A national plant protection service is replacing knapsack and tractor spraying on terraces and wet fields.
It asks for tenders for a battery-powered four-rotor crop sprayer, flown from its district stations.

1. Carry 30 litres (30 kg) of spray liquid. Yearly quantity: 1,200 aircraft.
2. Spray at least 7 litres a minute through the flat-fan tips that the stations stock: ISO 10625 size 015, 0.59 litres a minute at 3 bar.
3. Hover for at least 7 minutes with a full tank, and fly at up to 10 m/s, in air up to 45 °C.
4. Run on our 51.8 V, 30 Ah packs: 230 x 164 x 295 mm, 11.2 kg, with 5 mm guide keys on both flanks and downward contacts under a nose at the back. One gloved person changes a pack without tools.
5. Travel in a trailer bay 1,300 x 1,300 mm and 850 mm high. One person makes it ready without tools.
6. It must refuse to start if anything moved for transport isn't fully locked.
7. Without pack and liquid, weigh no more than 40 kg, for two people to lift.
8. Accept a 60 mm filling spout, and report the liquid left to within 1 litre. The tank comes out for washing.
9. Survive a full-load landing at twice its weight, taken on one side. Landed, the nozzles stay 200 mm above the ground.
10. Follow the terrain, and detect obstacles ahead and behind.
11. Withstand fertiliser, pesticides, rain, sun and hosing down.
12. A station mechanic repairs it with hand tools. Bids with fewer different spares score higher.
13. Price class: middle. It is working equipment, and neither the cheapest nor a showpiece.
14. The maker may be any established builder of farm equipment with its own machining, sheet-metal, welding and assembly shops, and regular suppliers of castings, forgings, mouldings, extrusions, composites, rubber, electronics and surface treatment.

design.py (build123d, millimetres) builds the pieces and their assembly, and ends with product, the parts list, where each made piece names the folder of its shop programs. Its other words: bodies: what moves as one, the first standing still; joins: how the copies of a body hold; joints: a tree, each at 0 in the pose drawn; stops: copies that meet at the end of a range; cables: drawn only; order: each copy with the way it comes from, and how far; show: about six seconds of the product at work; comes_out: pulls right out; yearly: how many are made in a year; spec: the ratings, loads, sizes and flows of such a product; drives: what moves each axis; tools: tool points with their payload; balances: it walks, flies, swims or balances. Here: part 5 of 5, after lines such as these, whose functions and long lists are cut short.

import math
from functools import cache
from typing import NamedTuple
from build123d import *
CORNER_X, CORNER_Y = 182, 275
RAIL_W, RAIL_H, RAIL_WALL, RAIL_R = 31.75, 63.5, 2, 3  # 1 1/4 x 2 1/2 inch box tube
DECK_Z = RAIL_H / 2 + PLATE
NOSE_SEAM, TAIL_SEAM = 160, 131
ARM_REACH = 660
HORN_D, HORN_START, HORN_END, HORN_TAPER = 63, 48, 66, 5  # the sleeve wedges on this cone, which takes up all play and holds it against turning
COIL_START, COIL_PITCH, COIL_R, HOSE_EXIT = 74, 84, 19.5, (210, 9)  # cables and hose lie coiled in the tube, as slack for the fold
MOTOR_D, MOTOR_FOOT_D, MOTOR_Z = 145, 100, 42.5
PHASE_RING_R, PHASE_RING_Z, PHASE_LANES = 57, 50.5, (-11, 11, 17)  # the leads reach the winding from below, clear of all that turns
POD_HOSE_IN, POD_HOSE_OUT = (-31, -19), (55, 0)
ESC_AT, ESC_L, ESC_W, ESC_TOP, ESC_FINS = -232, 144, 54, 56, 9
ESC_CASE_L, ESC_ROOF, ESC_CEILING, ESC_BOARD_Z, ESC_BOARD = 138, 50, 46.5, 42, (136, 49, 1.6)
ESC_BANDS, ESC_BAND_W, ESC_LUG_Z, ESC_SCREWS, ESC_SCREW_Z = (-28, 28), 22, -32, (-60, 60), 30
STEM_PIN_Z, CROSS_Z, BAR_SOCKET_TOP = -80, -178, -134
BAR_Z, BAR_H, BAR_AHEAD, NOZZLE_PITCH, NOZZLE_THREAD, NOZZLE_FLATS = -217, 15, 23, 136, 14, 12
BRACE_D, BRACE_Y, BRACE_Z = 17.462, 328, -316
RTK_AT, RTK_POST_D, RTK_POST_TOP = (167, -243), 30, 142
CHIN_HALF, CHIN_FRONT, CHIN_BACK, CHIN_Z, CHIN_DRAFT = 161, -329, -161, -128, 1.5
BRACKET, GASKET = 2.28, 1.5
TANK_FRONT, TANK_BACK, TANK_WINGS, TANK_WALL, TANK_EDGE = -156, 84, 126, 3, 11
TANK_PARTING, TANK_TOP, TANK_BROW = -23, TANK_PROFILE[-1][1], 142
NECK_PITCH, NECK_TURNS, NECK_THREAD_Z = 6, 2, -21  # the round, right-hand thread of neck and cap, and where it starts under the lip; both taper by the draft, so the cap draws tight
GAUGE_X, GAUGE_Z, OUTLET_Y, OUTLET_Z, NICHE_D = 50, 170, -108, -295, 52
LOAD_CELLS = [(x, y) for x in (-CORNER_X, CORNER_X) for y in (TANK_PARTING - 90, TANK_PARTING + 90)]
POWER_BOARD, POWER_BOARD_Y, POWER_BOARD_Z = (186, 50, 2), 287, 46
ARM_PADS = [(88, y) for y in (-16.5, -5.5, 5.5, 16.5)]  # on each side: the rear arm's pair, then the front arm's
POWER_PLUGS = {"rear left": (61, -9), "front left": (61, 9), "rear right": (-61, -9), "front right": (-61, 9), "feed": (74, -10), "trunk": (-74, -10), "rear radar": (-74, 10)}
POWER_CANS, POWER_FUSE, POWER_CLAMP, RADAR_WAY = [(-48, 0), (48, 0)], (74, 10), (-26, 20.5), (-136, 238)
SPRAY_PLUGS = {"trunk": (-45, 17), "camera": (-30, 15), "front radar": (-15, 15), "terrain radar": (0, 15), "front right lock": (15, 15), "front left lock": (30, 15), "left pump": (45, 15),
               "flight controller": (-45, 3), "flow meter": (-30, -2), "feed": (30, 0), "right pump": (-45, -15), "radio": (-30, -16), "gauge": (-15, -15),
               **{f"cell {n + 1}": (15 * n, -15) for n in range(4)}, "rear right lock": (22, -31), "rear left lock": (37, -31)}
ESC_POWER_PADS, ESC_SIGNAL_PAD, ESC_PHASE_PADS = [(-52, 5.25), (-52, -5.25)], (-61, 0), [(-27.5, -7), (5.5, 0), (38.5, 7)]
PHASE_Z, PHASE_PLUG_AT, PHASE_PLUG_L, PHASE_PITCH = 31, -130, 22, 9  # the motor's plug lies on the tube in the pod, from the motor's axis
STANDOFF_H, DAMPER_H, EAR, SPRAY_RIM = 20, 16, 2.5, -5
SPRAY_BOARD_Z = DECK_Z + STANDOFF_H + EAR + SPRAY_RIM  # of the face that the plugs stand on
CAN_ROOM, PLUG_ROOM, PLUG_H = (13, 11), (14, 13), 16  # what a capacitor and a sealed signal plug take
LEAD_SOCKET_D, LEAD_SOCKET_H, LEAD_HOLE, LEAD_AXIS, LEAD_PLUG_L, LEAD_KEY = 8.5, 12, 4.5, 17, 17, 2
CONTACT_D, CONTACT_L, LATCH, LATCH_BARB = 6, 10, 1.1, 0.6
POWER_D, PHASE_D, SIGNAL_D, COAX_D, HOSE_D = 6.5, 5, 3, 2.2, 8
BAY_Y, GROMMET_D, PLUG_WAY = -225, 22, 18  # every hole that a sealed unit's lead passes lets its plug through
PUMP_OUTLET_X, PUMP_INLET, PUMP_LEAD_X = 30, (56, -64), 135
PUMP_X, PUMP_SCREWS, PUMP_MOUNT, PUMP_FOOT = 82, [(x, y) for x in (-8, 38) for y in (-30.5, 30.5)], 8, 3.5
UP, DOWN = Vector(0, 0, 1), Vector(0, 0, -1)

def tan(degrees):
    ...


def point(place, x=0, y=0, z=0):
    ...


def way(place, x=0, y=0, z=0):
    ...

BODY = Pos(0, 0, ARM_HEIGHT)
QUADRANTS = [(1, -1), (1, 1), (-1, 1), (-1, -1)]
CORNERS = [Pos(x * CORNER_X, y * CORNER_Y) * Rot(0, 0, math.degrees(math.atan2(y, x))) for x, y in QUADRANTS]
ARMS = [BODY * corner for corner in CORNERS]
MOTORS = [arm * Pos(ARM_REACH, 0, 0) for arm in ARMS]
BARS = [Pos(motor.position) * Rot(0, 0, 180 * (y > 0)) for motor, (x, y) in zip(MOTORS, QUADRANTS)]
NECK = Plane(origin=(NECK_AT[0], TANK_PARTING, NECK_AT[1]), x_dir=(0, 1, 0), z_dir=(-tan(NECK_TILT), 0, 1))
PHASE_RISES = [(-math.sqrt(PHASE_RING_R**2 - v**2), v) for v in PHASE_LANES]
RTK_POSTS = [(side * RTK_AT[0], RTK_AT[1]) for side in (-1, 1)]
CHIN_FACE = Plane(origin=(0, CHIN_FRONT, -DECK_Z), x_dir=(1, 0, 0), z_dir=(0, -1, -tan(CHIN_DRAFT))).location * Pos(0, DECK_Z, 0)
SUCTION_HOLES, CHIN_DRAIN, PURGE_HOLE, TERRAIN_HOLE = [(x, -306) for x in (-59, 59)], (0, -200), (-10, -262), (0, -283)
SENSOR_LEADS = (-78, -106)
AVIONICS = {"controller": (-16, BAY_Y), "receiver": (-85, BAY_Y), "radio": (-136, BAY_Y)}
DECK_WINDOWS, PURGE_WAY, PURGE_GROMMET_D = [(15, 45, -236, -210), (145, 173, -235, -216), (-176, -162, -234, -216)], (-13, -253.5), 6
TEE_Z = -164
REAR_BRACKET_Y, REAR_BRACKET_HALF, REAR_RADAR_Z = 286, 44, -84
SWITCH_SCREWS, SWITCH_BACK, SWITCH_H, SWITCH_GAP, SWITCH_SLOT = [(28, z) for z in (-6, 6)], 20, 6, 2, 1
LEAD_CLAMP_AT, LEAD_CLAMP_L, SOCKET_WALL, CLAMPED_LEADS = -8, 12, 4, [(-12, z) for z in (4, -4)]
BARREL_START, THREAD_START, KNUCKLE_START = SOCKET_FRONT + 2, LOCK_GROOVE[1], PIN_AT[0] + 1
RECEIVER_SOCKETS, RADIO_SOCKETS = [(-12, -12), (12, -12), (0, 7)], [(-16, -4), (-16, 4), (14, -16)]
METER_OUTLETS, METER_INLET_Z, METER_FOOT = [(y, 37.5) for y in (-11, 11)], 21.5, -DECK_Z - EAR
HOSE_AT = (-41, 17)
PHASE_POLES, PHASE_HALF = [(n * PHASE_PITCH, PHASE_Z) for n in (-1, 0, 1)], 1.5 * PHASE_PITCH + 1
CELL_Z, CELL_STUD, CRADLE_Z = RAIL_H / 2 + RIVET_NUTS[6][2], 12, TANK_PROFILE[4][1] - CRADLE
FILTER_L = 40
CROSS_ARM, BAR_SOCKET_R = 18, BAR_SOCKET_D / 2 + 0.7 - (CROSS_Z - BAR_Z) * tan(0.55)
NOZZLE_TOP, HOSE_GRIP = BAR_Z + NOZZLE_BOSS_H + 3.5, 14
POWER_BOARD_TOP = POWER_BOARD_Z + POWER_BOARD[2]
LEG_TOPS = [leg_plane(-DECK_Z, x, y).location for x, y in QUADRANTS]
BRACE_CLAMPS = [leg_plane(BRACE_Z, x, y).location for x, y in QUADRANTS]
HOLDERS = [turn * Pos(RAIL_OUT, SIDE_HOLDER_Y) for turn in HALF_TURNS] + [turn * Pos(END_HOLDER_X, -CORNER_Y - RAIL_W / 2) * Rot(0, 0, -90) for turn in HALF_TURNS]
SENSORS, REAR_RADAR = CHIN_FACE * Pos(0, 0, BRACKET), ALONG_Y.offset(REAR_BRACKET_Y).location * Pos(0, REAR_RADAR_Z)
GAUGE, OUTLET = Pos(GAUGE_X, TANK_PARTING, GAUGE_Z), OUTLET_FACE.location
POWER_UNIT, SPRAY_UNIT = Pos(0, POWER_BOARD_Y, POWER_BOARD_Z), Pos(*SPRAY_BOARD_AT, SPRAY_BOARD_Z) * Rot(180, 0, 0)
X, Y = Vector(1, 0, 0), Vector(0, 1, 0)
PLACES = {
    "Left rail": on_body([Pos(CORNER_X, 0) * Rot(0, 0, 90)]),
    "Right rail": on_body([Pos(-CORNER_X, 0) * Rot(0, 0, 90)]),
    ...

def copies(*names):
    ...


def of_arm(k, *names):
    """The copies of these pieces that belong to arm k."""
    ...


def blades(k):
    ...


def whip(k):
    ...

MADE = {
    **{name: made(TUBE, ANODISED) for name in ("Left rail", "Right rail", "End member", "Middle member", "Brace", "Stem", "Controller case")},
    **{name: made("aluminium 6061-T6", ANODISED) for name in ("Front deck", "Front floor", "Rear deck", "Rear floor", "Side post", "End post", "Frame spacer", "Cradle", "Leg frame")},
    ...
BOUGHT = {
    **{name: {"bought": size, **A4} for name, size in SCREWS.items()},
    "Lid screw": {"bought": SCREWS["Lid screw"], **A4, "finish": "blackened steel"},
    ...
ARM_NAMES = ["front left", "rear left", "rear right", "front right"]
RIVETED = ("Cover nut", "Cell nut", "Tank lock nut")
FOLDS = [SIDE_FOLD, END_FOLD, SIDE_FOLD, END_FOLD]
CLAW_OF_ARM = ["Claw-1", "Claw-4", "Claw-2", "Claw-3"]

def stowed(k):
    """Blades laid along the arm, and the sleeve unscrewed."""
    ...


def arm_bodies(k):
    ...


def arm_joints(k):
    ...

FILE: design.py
def arm_joins(k):
    pairs = [("Hinge bush", "Knuckle", "press"), ("Arm tube", "Knuckle", "glue"), ("Cross pin", "Knuckle", "glue"), ("Motor mount", "Arm tube", "clamp"), ("Mount cap", "Arm tube", "clamp"),
             ("Controller clamp", "Arm tube", "clamp"), ("Stator", "Motor base", "glue"), ("Bell", "Shaft", "press"), ("Magnet ring", "Bell", "glue"),
             ("Controller potting", "Controller case", "glue"), ("Controller potting", "Controller board", "glue"), ("Phase terminal", "Controller board", "solder"), ("Socket dowel", "Arm socket", "press"),
             ("Lead bung", "Arm tube", "snap"), ("Phase plug", "Phase socket", "snap"), ("Phase tie", "Phase socket", "tie"), ("Phase tie", "Arm tube", "tie")]
    lower_bearing = [of_arm(k, "Bearing outer ring")[0], *of_arm(k, "Motor base"), "press"]
    caps = [[a, b, "snap"] for a, b in zip(of_arm(k, "Nozzle cap"), of_arm(k, "Nozzle body"))]  # a quarter-turn bayonet
    return [[a, of_arm(k, second)[0], how] for first, second, how in pairs for a in of_arm(k, first)] + [lower_bearing, *caps]


def put(names, side=None, travel=40):
    return {"put": list(names), **({"from": side, "travel": travel} if side else {})}


def poured(names):
    return {"put": names, "in_place": "poured"}


def place_of(copy):
    name, n = copy.rsplit("-", 1)
    return PLACES[name][int(n) - 1]


def driven(names, travel=25):
    """Screws, nuts and fittings go in along their own axes; those that face alike share a step."""
    steps = {}  # every screw that ends in tapped metal takes thread locker
    for copy in names:
        steps.setdefault(tuple(round(v, 5) + 0 for v in way(place_of(copy), z=1)), []).append(copy)
    return [put(group, facing, travel) for facing, group in steps.items()]


def group(name, steps, side, travel):
    return [{"group": name, "steps": steps}, put(["@" + name], side, travel)]

def arm_order(k):
    name, mine = ARM_NAMES[k], lambda *names: of_arm(k, *names)
    out, side, ahead = way(ARMS[k], x=1), way(ARMS[k], y=1), way(BARS[k], y=-1)
    outer, inner, clamps, washers = mine("Bearing outer ring"), mine("Bearing inner ring"), mine("Controller clamp"), mine("Blade washer")
    rotor = [put(mine("Bell")), put(mine("Magnet ring"), DOWN, 30), put(mine("Shaft"), UP, 50)]
    motor = [put(mine("Motor base")), put([outer[0], inner[0]], DOWN, 20), put(mine("Bearing spacer"), UP, 30), put(mine("Bearing spring"), UP, 15), put([outer[1], inner[1]], UP, 20), put(mine("Stator", "Winding"), UP, 35),
             *group(f"{name} rotor", rotor, UP, 45), put(mine("Retainer"), DOWN, 10), *driven(mine("Retaining screw")), put(mine("Lower clamp"), UP, 35), *driven(mine("Hub screw"))]
    power = [put(mine("Motor mount")), *driven(mine("Locating screw")), put(mine("Pod lid"), UP, 50), *group(f"{name} motor", motor, UP, 20), *driven(mine("Motor screw"), 55)]
    controller = [put(mine("Controller case")), *group(f"{name} board", [put(mine("Controller board")), put(mine("Phase terminal"), DOWN, 5)], out, 145), poured(mine("Controller potting"))]
    bar = [put(mine("Stem")), put(mine("Spray bar"), DOWN, 70), put(mine("Nozzle body", "Nozzle ring"), DOWN, 20), put(mine("Nozzle nut"), UP, 9), put(mine("Nozzle cap"), DOWN, 15),
           {"put": mine("Hose cross", "Release ring"), "path": [UP * (HOSE_GRIP + 4), ahead * 25]}, *driven(mine("Cross screw"), 30)]  # the cross goes down onto the middle nozzle's stub of hose
    arm = [put(mine("Knuckle")), *driven(mine("Hinge bush"), 20), put(mine("Lock ring"), out, 50), put(mine("Arm tube"), out, 75), put(mine("Cross pin"), UP, 60), put(mine("Lock sleeve"), out, 660), put(mine("Lead bung"), UP, 10),
           *group(f"{name} controller", controller, UP, 25), put(clamps[:1], side, 35), put(clamps[1:], -side, 35), put(mine("Hose clip"), -side, 15), *driven(mine("Case screw"), 12),
           *([put(whip(k), DOWN, 20)] if whip(k) else []), *driven(mine("Lug screw", "Lug nut"), 20),
           put(mine("Phase socket"), UP, 15), {"put": mine("Phase tie"), "in_place": "tied"}, {"put": mine("Phase plug"), "path": [out * (CONTACT_L + 2), UP * 20]},
           *group(f"{name} power unit", power, UP, 40), put(mine("Mount cap"), DOWN, 35), *driven(mine("Cap screw")),
           put(mine("Stem socket"), DOWN, 15), *driven(mine("Stem screw"), 15),
           put(mine("Pod"), DOWN, 130), *driven(mine("Pod screw", "Lid screw")), *group(f"{name} spray bar", bar, DOWN, 50), *driven(mine("Stem bolt", "Stem nut"), 35)]
    propeller = [put(mine("Pivot sleeve"), UP, 10), put(washers[:2], UP, 25), put(blades(k), UP, 25), put(mine("Friction ring"), UP, 8), put(washers[2:], UP, 10), put(mine("Upper clamp"), UP, 10), *driven(mine("Post screw", "Blade bolt"), 40)]
    return [{"group": f"{name} arm", "steps": arm}, {"put": [f"@{name} arm"], "from": out, "travel": 70}, put(mine("Hinge pin"), UP, 80), *driven(mine("Pin nut"))], propeller


def gear_steps(k):
    """A leg's foot, its socket, and the split tee that joins it to a brace."""
    socket, across_tee = ["Leg socket B-2", "Leg socket A-1", "Leg socket B-1", "Leg socket A-2"][k], way(BRACE_CLAMPS[k], y=1)
    return [{"put": [f"Foot-{k + 1}"], "along": f"Leg frame-{1 + k // 2}"}, put([socket], way(LEG_TOPS[k], z=1), 55), put(of_arm(k, "Brace clamp A"), -across_tee, 20), put(of_arm(k, "Brace clamp B"), across_tee, 20),
            *driven(of_arm(k, "Clamp bolt", "Brace bolt"), 45), *driven(of_arm(k, "Clamp nut"), 12)]


def whole_order():
    gear = [put(["Leg frame-1"]), put(["Leg frame-2"], -X, 35), put(copies("Brace"), DOWN, 20), *(step for k in range(4) for step in gear_steps(k)),
            put(copies("Terrain radar"), DOWN, 20), put(copies("Radar saddle"), UP, 25), *driven(copies("Saddle screw"))]
    dowels, grommets = copies("Rail dowel"), copies("Grommet")
    floor = [put(copies("Front floor")), put(dowels[:2], UP, 10), *driven(grommets[:2] + copies("Hose grommet"), 6)]
    rear_floor = [put(copies("Rear floor")), put(dowels[2:], UP, 10), *driven(grommets[2:], 6)]
    pumps = [put(copies("Flow meter"), DOWN, 70), *driven(copies("Unit screw")[:2], 10), *driven(copies("Pump mount"), 10), put(copies("Left pump", "Right pump"), DOWN, 20), *driven(copies("Pump screw"), 70)]
    power = [put(copies("Power board")), put(copies("Battery socket"), UP, 10), put(copies("Feed socket", "Return socket"), UP, 5), put(copies("Power tray"), DOWN, 15), poured(copies("Power potting"))]
    spray = [put(copies("Spray tray")), put(copies("Spray board"), UP, 15), poured(copies("Spray potting"))]
    sensors = [put(copies("Sensor plate")), put(["Radar-1"], way(SENSORS, z=1), 10), put(copies("Suction tee"), way(SENSORS, z=-1), 10), *driven(copies("Radar screw")[:4], 12)]
    chin = [put(copies("Chin")), *group("sensors", sensors, way(SENSORS, z=1), 45), put(copies("Camera", "Lamp"), way(SENSORS, z=1), 10), *driven(copies("Camera screw"), 15)]
    tank = [put(copies("Tank")), *driven(copies("Port boss"), 25), *driven(copies("Port seal"), 5), put(copies("Level gauge"), UP, 440), *driven(copies("Outlet filter"), 70)]
    rear_radar = [put(copies("Radar bracket"), DOWN, 10), *driven(copies("Bracket screw"), 10), put(["Radar-2"], Y, 30), *driven(copies("Radar screw")[4:], 12)]
    socket = lambda k: [put(of_arm(k, "Arm socket")), *driven(of_arm(k, "Socket dowel"), 10), put(of_arm(k, "Lock switch"), way(ARMS[k], y=-1), 8), put(of_arm(k, "Lead clamp"), way(ARMS[k], y=1), 60), *driven(of_arm(k, "Switch screw", "Lead clamp screw"), 12)]
    sockets = [step for k in range(4) for step in group(f"{ARM_NAMES[k]} socket", socket(k), UP, 10)]
    arms = [arm_order(k) for k in range(4)]
    return [
        *floor, put(copies("Left rail", "Right rail"), UP, 75), *driven(copies(*RIVETED), 18), *group("rear floor", rear_floor, DOWN, 75), put(copies("End member"), UP, 10), put(copies("Middle member"), UP, 70),
        put(copies("Frame spacer"), UP, 65), *driven(copies("Side post", "End post"), 35), *driven(copies("Post bolt"), 15), put(copies("Battery tray"), DOWN, 10), *driven(copies("Tray screw", "Tray nut"), 15),
        *sockets, put(copies("Front deck", "Rear deck"), UP, 10), put(copies("Window grommet"), UP, 6), *driven(copies("Frame bolt"), 85), *driven(copies("Frame nut", "Socket screw")),
        *group("landing gear", gear, DOWN, 30), *driven(copies("Leg socket screw"), 18), *driven(copies("Leg bolt"), 50), *driven(copies("Leg nut"), 12),
        *rear_radar, *driven(copies("Standoff", "Damper", "Load cell"), 15), put(copies("Receiver", "Radio", "Flight controller", "Cradle"), UP, 10), put(copies("Battery guide"), UP, 75),
        *group("power unit", power, UP, 10), *group("spray unit", spray, UP, 20), *driven(copies("Unit screw")[2:] + copies("Board screw", "Power screw", "Guide screw", "Cradle screw"), 35),
        *pumps, *(step for arm, propeller in arms for step in arm), put(copies("Feed plug", "Return plug"), UP, 15),
        *group("chin", chin, DOWN, 100), *driven(copies("Chin screw"), 10), *driven(copies("Cover gasket"), 5), put(copies("Nose", "Tail"), UP, 140), *driven(copies("Cover screw"), 12), put(copies("RTK antenna"), UP, 20),
        *(put([claw], way(holder, x=1), 10) for claw, holder in zip(copies("Claw"), HOLDERS)), *driven(copies("Claw screw"), 20),
        {"group": "tank", "steps": tank}, {"put": ["@tank"], "from": UP, "travel": 470}, *driven(copies("Tank lock screw"), 55), put(copies("Strainer"), NECK.z_dir, 65),
        {"group": "cap", "steps": [put(copies("Fill cap")), put(copies("Cap seal"), -NECK.z_dir, 35)]}, put(["@cap"], NECK.z_dir, 35) | {"lead": NECK_PITCH, "at": point(BODY * NECK.location)},
        put(copies("Battery"), UP, 310), *(step for arm, propeller in arms for step in propeller),
    ]


# ======== Cables and hoses inside


def cable(d, finish, on_frame=(), arm=None, on_arm=()):
    """A cable through corners on the frame and then on an arm; each corner is rounded to 3.2 diameters."""
    corners = [("frame", point(BODY, *p)) for p in on_frame] + [(f"{ARM_NAMES[arm]} arm", point(ARMS[arm], *p)) for p in on_arm]
    ways = [(b - a).normalized() for (_, a), (_, b) in zip(corners, corners[1:])]
    through = [[*corners[0], ways[0]]]
    for (carrier, at), before, after in zip(corners[1:], ways, ways[1:]):
        reach = 3.2 * d * tan(before.get_angle(after) / 2)
        through += [[carrier, at - before * reach, before]] * (reach > 0.5) + [[carrier, at + after * reach, after]]
    return {"d": d, "finish": finish, "through": [*through, [*corners[-1], ways[-1]]]}


def at_corner(k, *places):
    return [tuple(point(CORNERS[k], *p)) for p in places]


def sided(side, *places):
    return [(side * x, y, z) for x, y, z in places]


def from_spray_board(name, level, *onward):
    """From a plug on the spray board up to its level, and on at that level through places (x, y)."""
    x, y, top = point(SPRAY_UNIT, *SPRAY_PLUGS[name], -PLUG_H)
    return [(x, y, top), *((*place, top + level) for place in ((x, y), *onward))]


def from_power_board(name, level):
    """From a plug on the power board up to its level."""
    x, y = POWER_PLUGS[name]
    return [(x, POWER_BOARD_Y + y, z) for z in (POWER_BOARD_TOP + PLUG_H, level)]


RED, SHEATH, HOSE = "#a01818 rubber", "black rubber", "#e4e4e6 plastic"
ESC_U, LANE = ARM_REACH + ESC_AT, CORNER_X - 8.5  # the lane inside a rail passes its bolts
METER_Z, OVER_PLUGS, ON_DECK, ON_RAIL = METER_FOOT + METER_OUTLETS[0][1], POWER_BOARD_TOP + PLUG_H + 14, DECK_Z + 1.3, RAIL_H / 2 + 1.3


def coiled(start, turns=2):
    """Through the knuckle at that angle round the axis, past the cross pin, and into the coil."""
    round_axis = lambda u, r, angle: (u, r * math.cos(math.radians(angle)), r * math.sin(math.radians(angle)))
    return [round_axis(KNUCKLE_START + 6, 14, start), *(round_axis(COIL_START + COIL_PITCH * n / 6 - 5 * (not n), COIL_R, start + 60 * n) for n in range(int(6 * turns) + 1))]


def up_to_controller(start, pad_at, z):
    """Along the tube, and up through the bung and the potting to the board."""
    u, v = pad_at
    return [*coiled(start), (COIL_START + 2.8 * COIL_PITCH, v, z), (ESC_U + u, v, z), (ESC_U + u, v, ESC_BOARD_Z)]


def arm_cables(k):
    side, rear = QUADRANTS[k][0], QUADRANTS[k][1] > 0
    runs, level = [], POWER_BOARD_TOP + LEAD_AXIS
    for n, finish in enumerate((RED, SHEATH)):
        nth = n if side > 0 else 1 - n
        lane = nth + 2 * (not rear)
        x, y = ARM_PADS[lane][0], POWER_BOARD_Y + ARM_PADS[lane][1]
        drop, (v, z) = (132 + 7.4 * lane, (218, 222, 240, 243)[lane]), CLAMPED_LEADS[nth if rear else 1 - nth][:2]
        path = sided(side, (x + LEAD_PLUG_L, y, level), (drop[0], y, level), (*drop, level))
        if rear:
            z = -z
            path += sided(side, (*drop, z)) + at_corner(k, (-30, v, z))
        else:
            high = z + 16.3
            path += sided(side, (*drop, high), (LANE - 1, 220, high), (LANE - 1, -80, high), (LANE - 1, -180, z), (LANE - 1, -226, z)) + at_corner(k, (-29.5 if side > 0 else -25.5, v, z))
        path += at_corner(k, (LEAD_CLAMP_AT + LEAD_CLAMP_L, v, z))
        runs.append(cable(POWER_D, finish, path, k, up_to_controller(135 if z > 0 else 225, ESC_POWER_PADS[n], -2 if z > 0 else -10)))
    level = OVER_PLUGS - 4 * rear
    path = from_power_board(ARM_NAMES[k], level)
    if rear:
        path += sided(side, (75, 264, level), (126, 264, level), (126, 236, level), (126, 236, 10)) + at_corner(k, (-22, 6, 13))
    else:
        path += sided(side, (73, POWER_BOARD_Y, OVER_PLUGS), (112, POWER_BOARD_Y, OVER_PLUGS), (122, 262, OVER_PLUGS), (150, 222, OVER_PLUGS - 6), (156, 205, 50), (150, 228, 27), (LANE, 222, 27), (LANE, -80, 27), (LANE, -180, 12), (LANE, -228, 12)) + at_corner(k, (-14, 6, 15))
    runs.append(cable(SIGNAL_D, SHEATH, path, k, up_to_controller(70, ESC_SIGNAL_PAD, 10)))
    for (u, v), (pole, z), (rise_u, lane) in zip(ESC_PHASE_PADS, PHASE_POLES, PHASE_RISES):
        socket, plug = (ARM_REACH + PHASE_PLUG_AT + end * PHASE_PLUG_L for end in (-1, 1))
        runs.append(cable(PHASE_D, SHEATH, (), k, [(ESC_U + u + LEAD_PLUG_L, v, z), *[(socket - 20, v, z), (socket - 4, pole, z)] * bool(pole), (socket, pole, z)]))
        runs.append(cable(PHASE_D, SHEATH, (), k, [(plug, pole, z), (plug + 5, pole, z), (plug + 28, lane, z), (ARM_REACH + rise_u, lane, z), (ARM_REACH + rise_u, lane, PHASE_RING_Z)]))
    return runs


def lock_lead(k):
    """It stays on the frame: along the socket's back, over the deck's edge, and from the rear along a rail's top."""
    side, rear = QUADRANTS[k][0], QUADRANTS[k][1] > 0
    back, name = -HORN_D / 2 - SWITCH_H / 2, f"{ARM_NAMES[k]} lock"
    rise, over = ((9, back - 2.5), ON_DECK) if side < 0 and not rear else ((3, back + 0.5), DECK_Z + 3)  # at the front right it slips in under the nose's arch
    path = at_corner(k, (SWITCH_BACK, back, 0), (*rise, 0), (*rise, over))
    x = from_spray_board(name, 0)[0][0]
    if rear:
        path += at_corner(k, (-3, -12, over)) + sided(side, (191, 225, ON_DECK), (191, TAIL_SEAM - 4, ON_DECK), (RAIL_TOP_LANES[0], 95, ON_RAIL), (RAIL_TOP_LANES[0], -135, ON_RAIL), (RAIL_TOP_LANES[0], -150, ON_DECK + 1), (RAIL_TOP_LANES[0], -162, ON_DECK + 1))
        path += [(x, -162, ON_DECK + 1), *from_spray_board(name, 8, (x, -162))[::-1]]
    else:
        path += [*at_corner(k, *([(-17, -34, over)] if side > 0 else [(2, -29, over), (-3, -12, over), (-8, 12, DECK_Z + 3), (-30, 43, ON_DECK)])), (x - 10 * (side < 0), -284, ON_DECK), *from_spray_board(name, 8, (x - 10 * (side < 0), -284))[::-1]]
    return cable(COAX_D, SHEATH, path)


RAIL_TOP_LANES = (CORNER_X - 14.6, CORNER_X + 14.4)  # on each side of the load cells


def arm_hoses(k):
    """From the flow meter through the fold, out of the tube and along it, through the pod to the cross, and on to the three nozzles."""
    side, rear = QUADRANTS[k][0], QUADRANTS[k][1] > 0
    y = BAY_Y + METER_OUTLETS[rear][0]
    path = sided(side, (14, y, METER_Z), (70, y, METER_Z))
    path += sided(side, (105, y, -12), (128, -246, -12), (LANE, -252, -12), (LANE, 216, -12)) if rear else sided(side, (100, y - 4, -3))
    into = [(-43, -12, -12) if side > 0 else (-44, 32, -12), (-16, 6, -12)] if rear else [(-44, -11, 12), (-25, -1, 12), (0, 6, -4)] if side > 0 else [(-16, 6, -4)]
    path += at_corner(k, *into)
    cross = lambda x, z: tuple(point(ARMS[k].inverse() * BARS[k], x, -BAR_AHEAD, z))
    out = ARM_REACH + POD_HOSE_OUT[0]
    along = [*coiled(312, 1.5), (HOSE_EXIT[0] + 18, -37, 0), (ESC_U + ESC_SCREWS[0] - 24, *HOSE_AT), (ESC_U + ESC_SCREWS[0] + 25, *HOSE_AT), (ARM_REACH - 175, *POD_HOSE_IN), (ARM_REACH - 135, *POD_HOSE_IN), (ARM_REACH - 100, -27, -20), (ARM_REACH + 4, -27.5, -20), (ARM_REACH + 31, -34, -13), (out, 0, -5), (out, 0, -62), cross(0, -128), cross(0, CROSS_Z + CROSS_ARM)]
    arches = [[cross(end * CROSS_ARM, CROSS_Z), cross(end * 70, CROSS_Z + 2), cross(end * NOZZLE_PITCH, CROSS_Z), cross(end * NOZZLE_PITCH, NOZZLE_TOP - HOSE_GRIP)] for end in (-1, 1)]
    return [cable(HOSE_D, HOSE, path, k, along), *(cable(HOSE_D, HOSE, (), k, arch) for arch in (*arches, [cross(0, CROSS_Z - CROSS_ARM), cross(0, NOZZLE_TOP - HOSE_GRIP)]))]


def whip_lead(k):
    x, y = (a + b for a, b in zip(AVIONICS["radio"], RADIO_SOCKETS[k // 3]))
    path = [(x, y, DECK_Z + 31), (x, y, DECK_Z + 42), (-169, y, DECK_Z + 42), (-169, y, 26), *([(-150, -250, 26), (130, -252, 26)] if k == 0 else []), *at_corner(k, (-34, 2, 20), (-10, 10, 8))]
    return cable(COAX_D, SHEATH, path, k, [*coiled(20), (COIL_START + 2.5 * COIL_PITCH, 12, -14), (ESC_U - 40, 0, -16), (ESC_U, 0, -16), (ESC_U, 0, ESC_LUG_Z + 4)])


def body_cables():
    tee = lambda x, z: tuple(point(CHIN_FACE, x, TEE_Z + z, -14))
    behind = lambda z, depth: tuple(point(CHIN_FACE, 0, z, BRACKET - depth))
    outlet, front = OUTLET_Y - FILTER_L, -301
    down = lambda path, z: [*path, (*path[-1][:2], z)]
    runs = [cable(12, HOSE, [(0, outlet, OUTLET_Z), (0, tee(0, -34)[1] + 2, OUTLET_Z), tee(0, -34)])]
    for side, pump, cells in ((1, "left pump", ("cell 3", "cell 4")), (-1, "right pump", ("cell 1", "cell 2"))):
        runs += [cable(10, HOSE, [tee(side * 22, 0), tee(side * (SUCTION_HOLES[1][0] + 1), 0), (side * PUMP_INLET[0], -301, PUMP_INLET[1]), (side * PUMP_INLET[0], BAY_Y - 42, PUMP_INLET[1])]),
                 cable(HOSE_D, HOSE, sided(side, (PUMP_OUTLET_X, BAY_Y, 3 - DECK_Z - PUMP_MOUNT), (PUMP_OUTLET_X, BAY_Y, 6 - RAIL_H / 2)))]
        path = down(from_spray_board(pump, 10, (157, -230)), 26) if side > 0 else [*down(from_spray_board(pump, 10, (24, -218)), 26), (10, -206, 26), (-100, -206, 26)]
        runs.append(cable(SIGNAL_D, SHEATH, [*path, *sided(side, (PUMP_LEAD_X, BAY_Y, 16), (PUMP_LEAD_X, BAY_Y, -DECK_Z - PUMP_MOUNT - 9))]))
        for cell, (x, y), lane in zip(cells, LOAD_CELLS[2:], (-165, -168)):  # a cell's lead leaves its flank, and lies on top of the rail
            start = from_spray_board(cell, 8)
            ahead = [(CORNER_X, -150, ON_DECK)] if y < 0 else [(RAIL_TOP_LANES[1], -152, ON_DECK), (RAIL_TOP_LANES[1], -135, ON_RAIL), (RAIL_TOP_LANES[1], -90, ON_RAIL), (CORNER_X, -60, ON_RAIL), (CORNER_X, y - 35, ON_RAIL)]
            runs.append(cable(COAX_D, SHEATH, [*down(from_spray_board(cell, 8, (start[0][0], lane)), ON_DECK), *sided(side, (169 if y < 0 else 173, lane, ON_DECK), *ahead, (CORNER_X, y - 20, CELL_Z + 3), (CORNER_X, y - 13, CELL_Z + 3))]))
    top = OVER_PLUGS + 1
    back = [(LANE - 1, -205, -22), (LANE - 1, 228, -22), (140, 236, -22), (128, 203, -22), (128, 203, top), (116, 268, top)]
    feed = [*down(from_spray_board("feed", 15, (155, -220)), 18), (134, -232, 0), (136, -236, -23), (152, -254, -22), (LANE + 1, -243, -22)]
    trunk = [*down(from_spray_board("trunk", 13, (21, -232)), 25), (6, -244, 25), (-60, -244, 25), *sided(-1, (124, -236, 4), (138, -238, -23), (152, -253, -22), (LANE + 1, -243, -22))]
    runs += [cable(d, SHEATH, [*path, *sided(side, *back), *from_power_board(name, top)[::-1]]) for side, name, d, path in ((1, "feed", 4.5, feed), (-1, "trunk", 4, trunk))]
    for name, z, x in zip(("camera", "front radar"), SENSOR_LEADS, (0, 8)):  # over the deck's front edge
        runs.append(cable(SIGNAL_D, SHEATH, [*down(from_spray_board(name, 10, (x, front)), z), behind(z, 12), behind(z, 0)]))
    terrain = [(*TERRAIN_HOLE, -112), (*TERRAIN_HOLE, -200), (22, -262, -290), (22, -BRACE_Y + 55, BRACE_Z - 16), (22, -BRACE_Y + 27, BRACE_Z - 16)]
    x, y = RADAR_WAY
    controller_x, controller_z = AVIONICS["controller"][0], DECK_Z + DAMPER_H + 11
    loop, receiver = controller_z + 20, (AVIONICS["receiver"][0] + RECEIVER_SOCKETS[2][0], BAY_Y + RECEIVER_SOCKETS[2][1])  # the flight controller's leads stand in loops, and don't stiffen its dampers
    radio = (AVIONICS["radio"][0] + RADIO_SOCKETS[2][0], BAY_Y + RADIO_SOCKETS[2][1])
    runs += [
        cable(SIGNAL_D, SHEATH, [*down(from_spray_board("terrain radar", 10, (16, front)), -70), *terrain]),
        cable(3, HOSE, [(-11, BAY_Y, 20), (-24, BAY_Y, 20), (-24, -244, 19), (*PURGE_WAY, 4), (*PURGE_WAY, -60), (*PURGE_HOLE, -100), (*PURGE_HOLE, CHIN_Z)]),  # from the purge valve
        cable(SIGNAL_D, SHEATH, [*down(from_spray_board("flow meter", 14, (30.5, -220)), 18), (10.5, -222, 18)]),
        cable(SIGNAL_D, SHEATH, [*from_power_board("rear radar", OVER_PLUGS), (-112, 311, OVER_PLUGS), (-116, 310, 44), (x, 280, 44), (x + 3, y + 4, 44), (x + 3, y + 4, -20), (x, y, -58), (x, 268, -58), (0, 268, -58), (0, REAR_BRACKET_Y, -58)]),
        cable(SIGNAL_D, SHEATH, [*down(from_spray_board("flight controller", loop - SPRAY_BOARD_Z - PLUG_H, (25, BAY_Y)), controller_z), (controller_x + 29, BAY_Y, controller_z)]),
        cable(SIGNAL_D, SHEATH, down(from_spray_board("radio", 20, (-110, -206), radio), DECK_Z + 31)),
        cable(SIGNAL_D, SHEATH, [(controller_x - 33, receiver[1], controller_z), (controller_x - 43, receiver[1], controller_z), (controller_x - 43, receiver[1], loop), (*receiver, loop), (*receiver, DECK_Z + 33)]),
        cable(SIGNAL_D, "#d8d8d8 plastic", [*from_spray_board("gauge", 10, (GAUGE_X, TANK_FRONT - 2)), (GAUGE_X, TANK_FRONT - 2, TANK_BROW + 1), (GAUGE_X, TANK_FRONT + TANK_TOP - TANK_BROW - 1, TANK_TOP + 2), (GAUGE_X, -80, TANK_TOP + 2), (GAUGE_X, TANK_PARTING - 40, GAUGE_Z + 10), (GAUGE_X, TANK_PARTING - 28.5, GAUGE_Z + 10)]),
    ]
    for (x, y), (u, v) in zip(RTK_POSTS, RECEIVER_SOCKETS):
        runs.append(cable(COAX_D, SHEATH, [(x, y, RTK_POST_TOP - 14), (x, y, 88), *((AVIONICS["receiver"][0] + u, BAY_Y + v, z) for z in (93, DECK_Z + 33))]))
    return runs


# Rails: 51.8 V from the battery through its socket and the power board, 196 A in hover and 520 A for 10 s at full thrust. A 5 A fuse feeds the spray board.
# The spray board has a 100 V converter each for the flight controller, the radio, the camera and the sensors (12 V 1 A each); the 12 V plugs of camera and sensors have a fuse each.
# A socket's size says its voltage: 2 pins switches, 3 pumps, 4 load cells, 6 all that takes 12 V (plus on pin 1, ground on pin 4), 8 the feed.
# Each stator: three phase leads with a latching plug from its controller board (85 A in hover, 165 A at full thrust, cut off at 188 A). The board's 8 AWG pair (49 A, 130 A peak) and its CAN lead are soldered
# and potted in, and end in latching plugs on the power board; the pair is clamped in the arm socket. Between power board and tube an arm's leads run in a braided sleeve
# Each lock switch: a lead on the frame to a guarded input of the spray board. The flight controller will not arm until all four sleeves are home, and warns of one that backs off.
# Pumps: fused 51.8 V outputs of the spray board, with a speed signal. Flow meter and purge valve, load cells and level gauge: inputs of the spray board.
# Two CAN buses leave the flight controller: one for the four motors alone, one for spray board, camera, radars and radio. The trunk leads both, and 12 V for the rear radar, to the power board.
# RTK antennas: coax to the receiver, which hangs on the flight controller. Whip antennas: coax to the radio.
# Stop: the battery's button opens its own switch and cuts all rails; the radio's stop command shuts the four bridges.
CAP_TETHER = cable(2, SHEATH, [(x, TANK_PARTING, z) for x, z in ((-210, 192), (-224, 198), (-238, 196), (-250, 184), (-256, 164), (-248, 142), (-230, 128), (-209, 124))])
CABLES = [*(run for k in range(4) for run in (*arm_cables(k), lock_lead(k), *arm_hoses(k))), whip_lead(0), whip_lead(3), *body_cables(), CAP_TETHER]


PEAK_THRUST = 343  # N from each rotor, at 2,600 rpm and 21 N m; it hovers loaded on 179 N, at 1,880 rpm and 10.8 N m
ROTOR_TURNS = {f"{name} rotor": 3600 * (1 if k % 2 else -1) for k, name in enumerate(ARM_NAMES)}
ALL_STOWED = {joint: value for k in range(4) for joint, value in stowed(k).items()}

product = {
    "name": "Four-rotor 30 litre crop sprayer",
    "yearly": 1200,
    "balances": True,
    "pieces": {**{name: {"folder": name.lower().replace(" ", "_"), **piece} for name, piece in MADE.items()}, **BOUGHT},
    "bodies": {"frame": ["Front deck-1"], **{body: members for k in range(4) for body, members in arm_bodies(k).items()}, "cap": copies("Fill cap", "Cap seal")},
    "joins": [
        *(join for k in range(4) for join in arm_joins(k)),
        *([f"Foot-{k + 1}", f"Leg frame-{1 + k // 2}", "press"] for k in range(4)),
        *([gasket, rail, "glue"] for gasket, rail in zip(copies("Cover gasket"), 2 * ["Right rail-1", "Left rail-1"])),
        *([antenna, "Nose-1", "glue"] for antenna in copies("RTK antenna")),
        *([grommet, sheet, "snap"] for grommet, sheet in zip(copies("Hose grommet", "Grommet"), [*3 * ["Front floor-1"], "Rear floor-1"])),
        *([grommet, "Rear deck-1", "snap"] for grommet in copies("Window grommet")),
        *([pin, sheet, "press"] for pin, sheet in zip(copies("Rail dowel"), 2 * ["Front floor-1"] + 2 * ["Rear floor-1"])),
        *([f"{unit} potting-1", f"{unit} {part}-1", "glue"] for unit in ("Power", "Spray") for part in ("tray", "board")),
        *([socket, "Power board-1", "solder"] for socket in copies("Feed socket", "Return socket")),
        *([plug, socket, "snap"] for plug, socket in zip(copies("Feed plug", "Return plug"), copies("Feed socket", "Return socket"))),
        *([nut, "Left rail-1" if place_of(nut).position.X > 0 else "Right rail-1", "stake"] for nut in copies(*RIVETED)),  # set from one side with a pull tool
        *([port, "Tank-1", "weld"] for port in copies("Port boss")),  # spin-welded
        *(["Tank-1", cradle, "rests"] for cradle in copies("Cradle")),  # its lugs stand in their notches; two screws stand free in its grooves, and keep it from lifting out
        ["Radar saddle-1", "Brace-1", "clamp"], ["Battery socket-1", "Power board-1", "solder"], ["Battery-1", "Battery socket-1", "snap"], ["Cap seal-1", "Fill cap-1", "press"], ["Strainer-1", "Tank-1", "rests"],
    ],
    "joints": [*(joint for k in range(4) for joint in arm_joints(k)),
               {"name": "fill cap", "type": "screw", "on": "frame", "moves": "cap", "at": point(BODY * NECK.location), "axis": NECK.z_dir, "pitch": NECK_PITCH, "range": [0, 1800], "comes_out": True}],
    "stops": [{"joint": f"{name} fold", "at": at, "between": pair} for k, name in enumerate(ARM_NAMES) for at, pair in ((0, of_arm(k, "Knuckle", "Arm socket")), (FOLDS[k], [*of_arm(k, "Arm tube"), CLAW_OF_ARM[k]]))],
    # Spread, an arm is held by its sleeve; folded, it snaps into its claw
    "drives": [{"joint": f"{name} rotor", "by": of_arm(k, "Stator", "Magnet ring"), "rated": 12, "peak": 24, "speed": 15600, "brake": False} for k, name in enumerate(ARM_NAMES)],
    "tools": [{"on": "Tank-1", "at": point(BODY, 0, TANK_PARTING, -40), "payload_kg": 30}],
    "cables": CABLES,
    "order": whole_order(),
    "show": [
        {"move": ROTOR_TURNS, "seconds": 3, "steady": True},
        {"move": ALL_STOWED, "seconds": 1},
        {"move": {f"{name} fold": FOLDS[k] for k, name in enumerate(ARM_NAMES)}, "seconds": 1.5},
        {"move": {f"{name} fold": 0 for name in ARM_NAMES}, "seconds": 1.5},
        {"move": {joint: 0 for joint in ALL_STOWED}, "seconds": 1},
    ],
    "spec": {"grams": 40600, "volts": 51.8, "watts": 10200, "size": [None, None, 768],
             "flows": [{"of": "water", "bar": 0.05, "in": point(BODY * NECK.location, z=-10), "out": point(BODY * OUTLET, z=FILTER_L - 2), "bore": 10}],  # on through hoses and bought units to the nozzles
             "loads": [{"on": "Motor mount-1", "newtons": PEAK_THRUST, "way": UP, "at": point(MOTORS[0], z=MOTOR_Z)},  # each of the four like arms bears this
                       {"in": "Tank-1", "bar": 0.1}, {"in": "Fill cap-1", "bar": 0.1}]},  # the tank is vented: its own head of water, at twice its weight
}
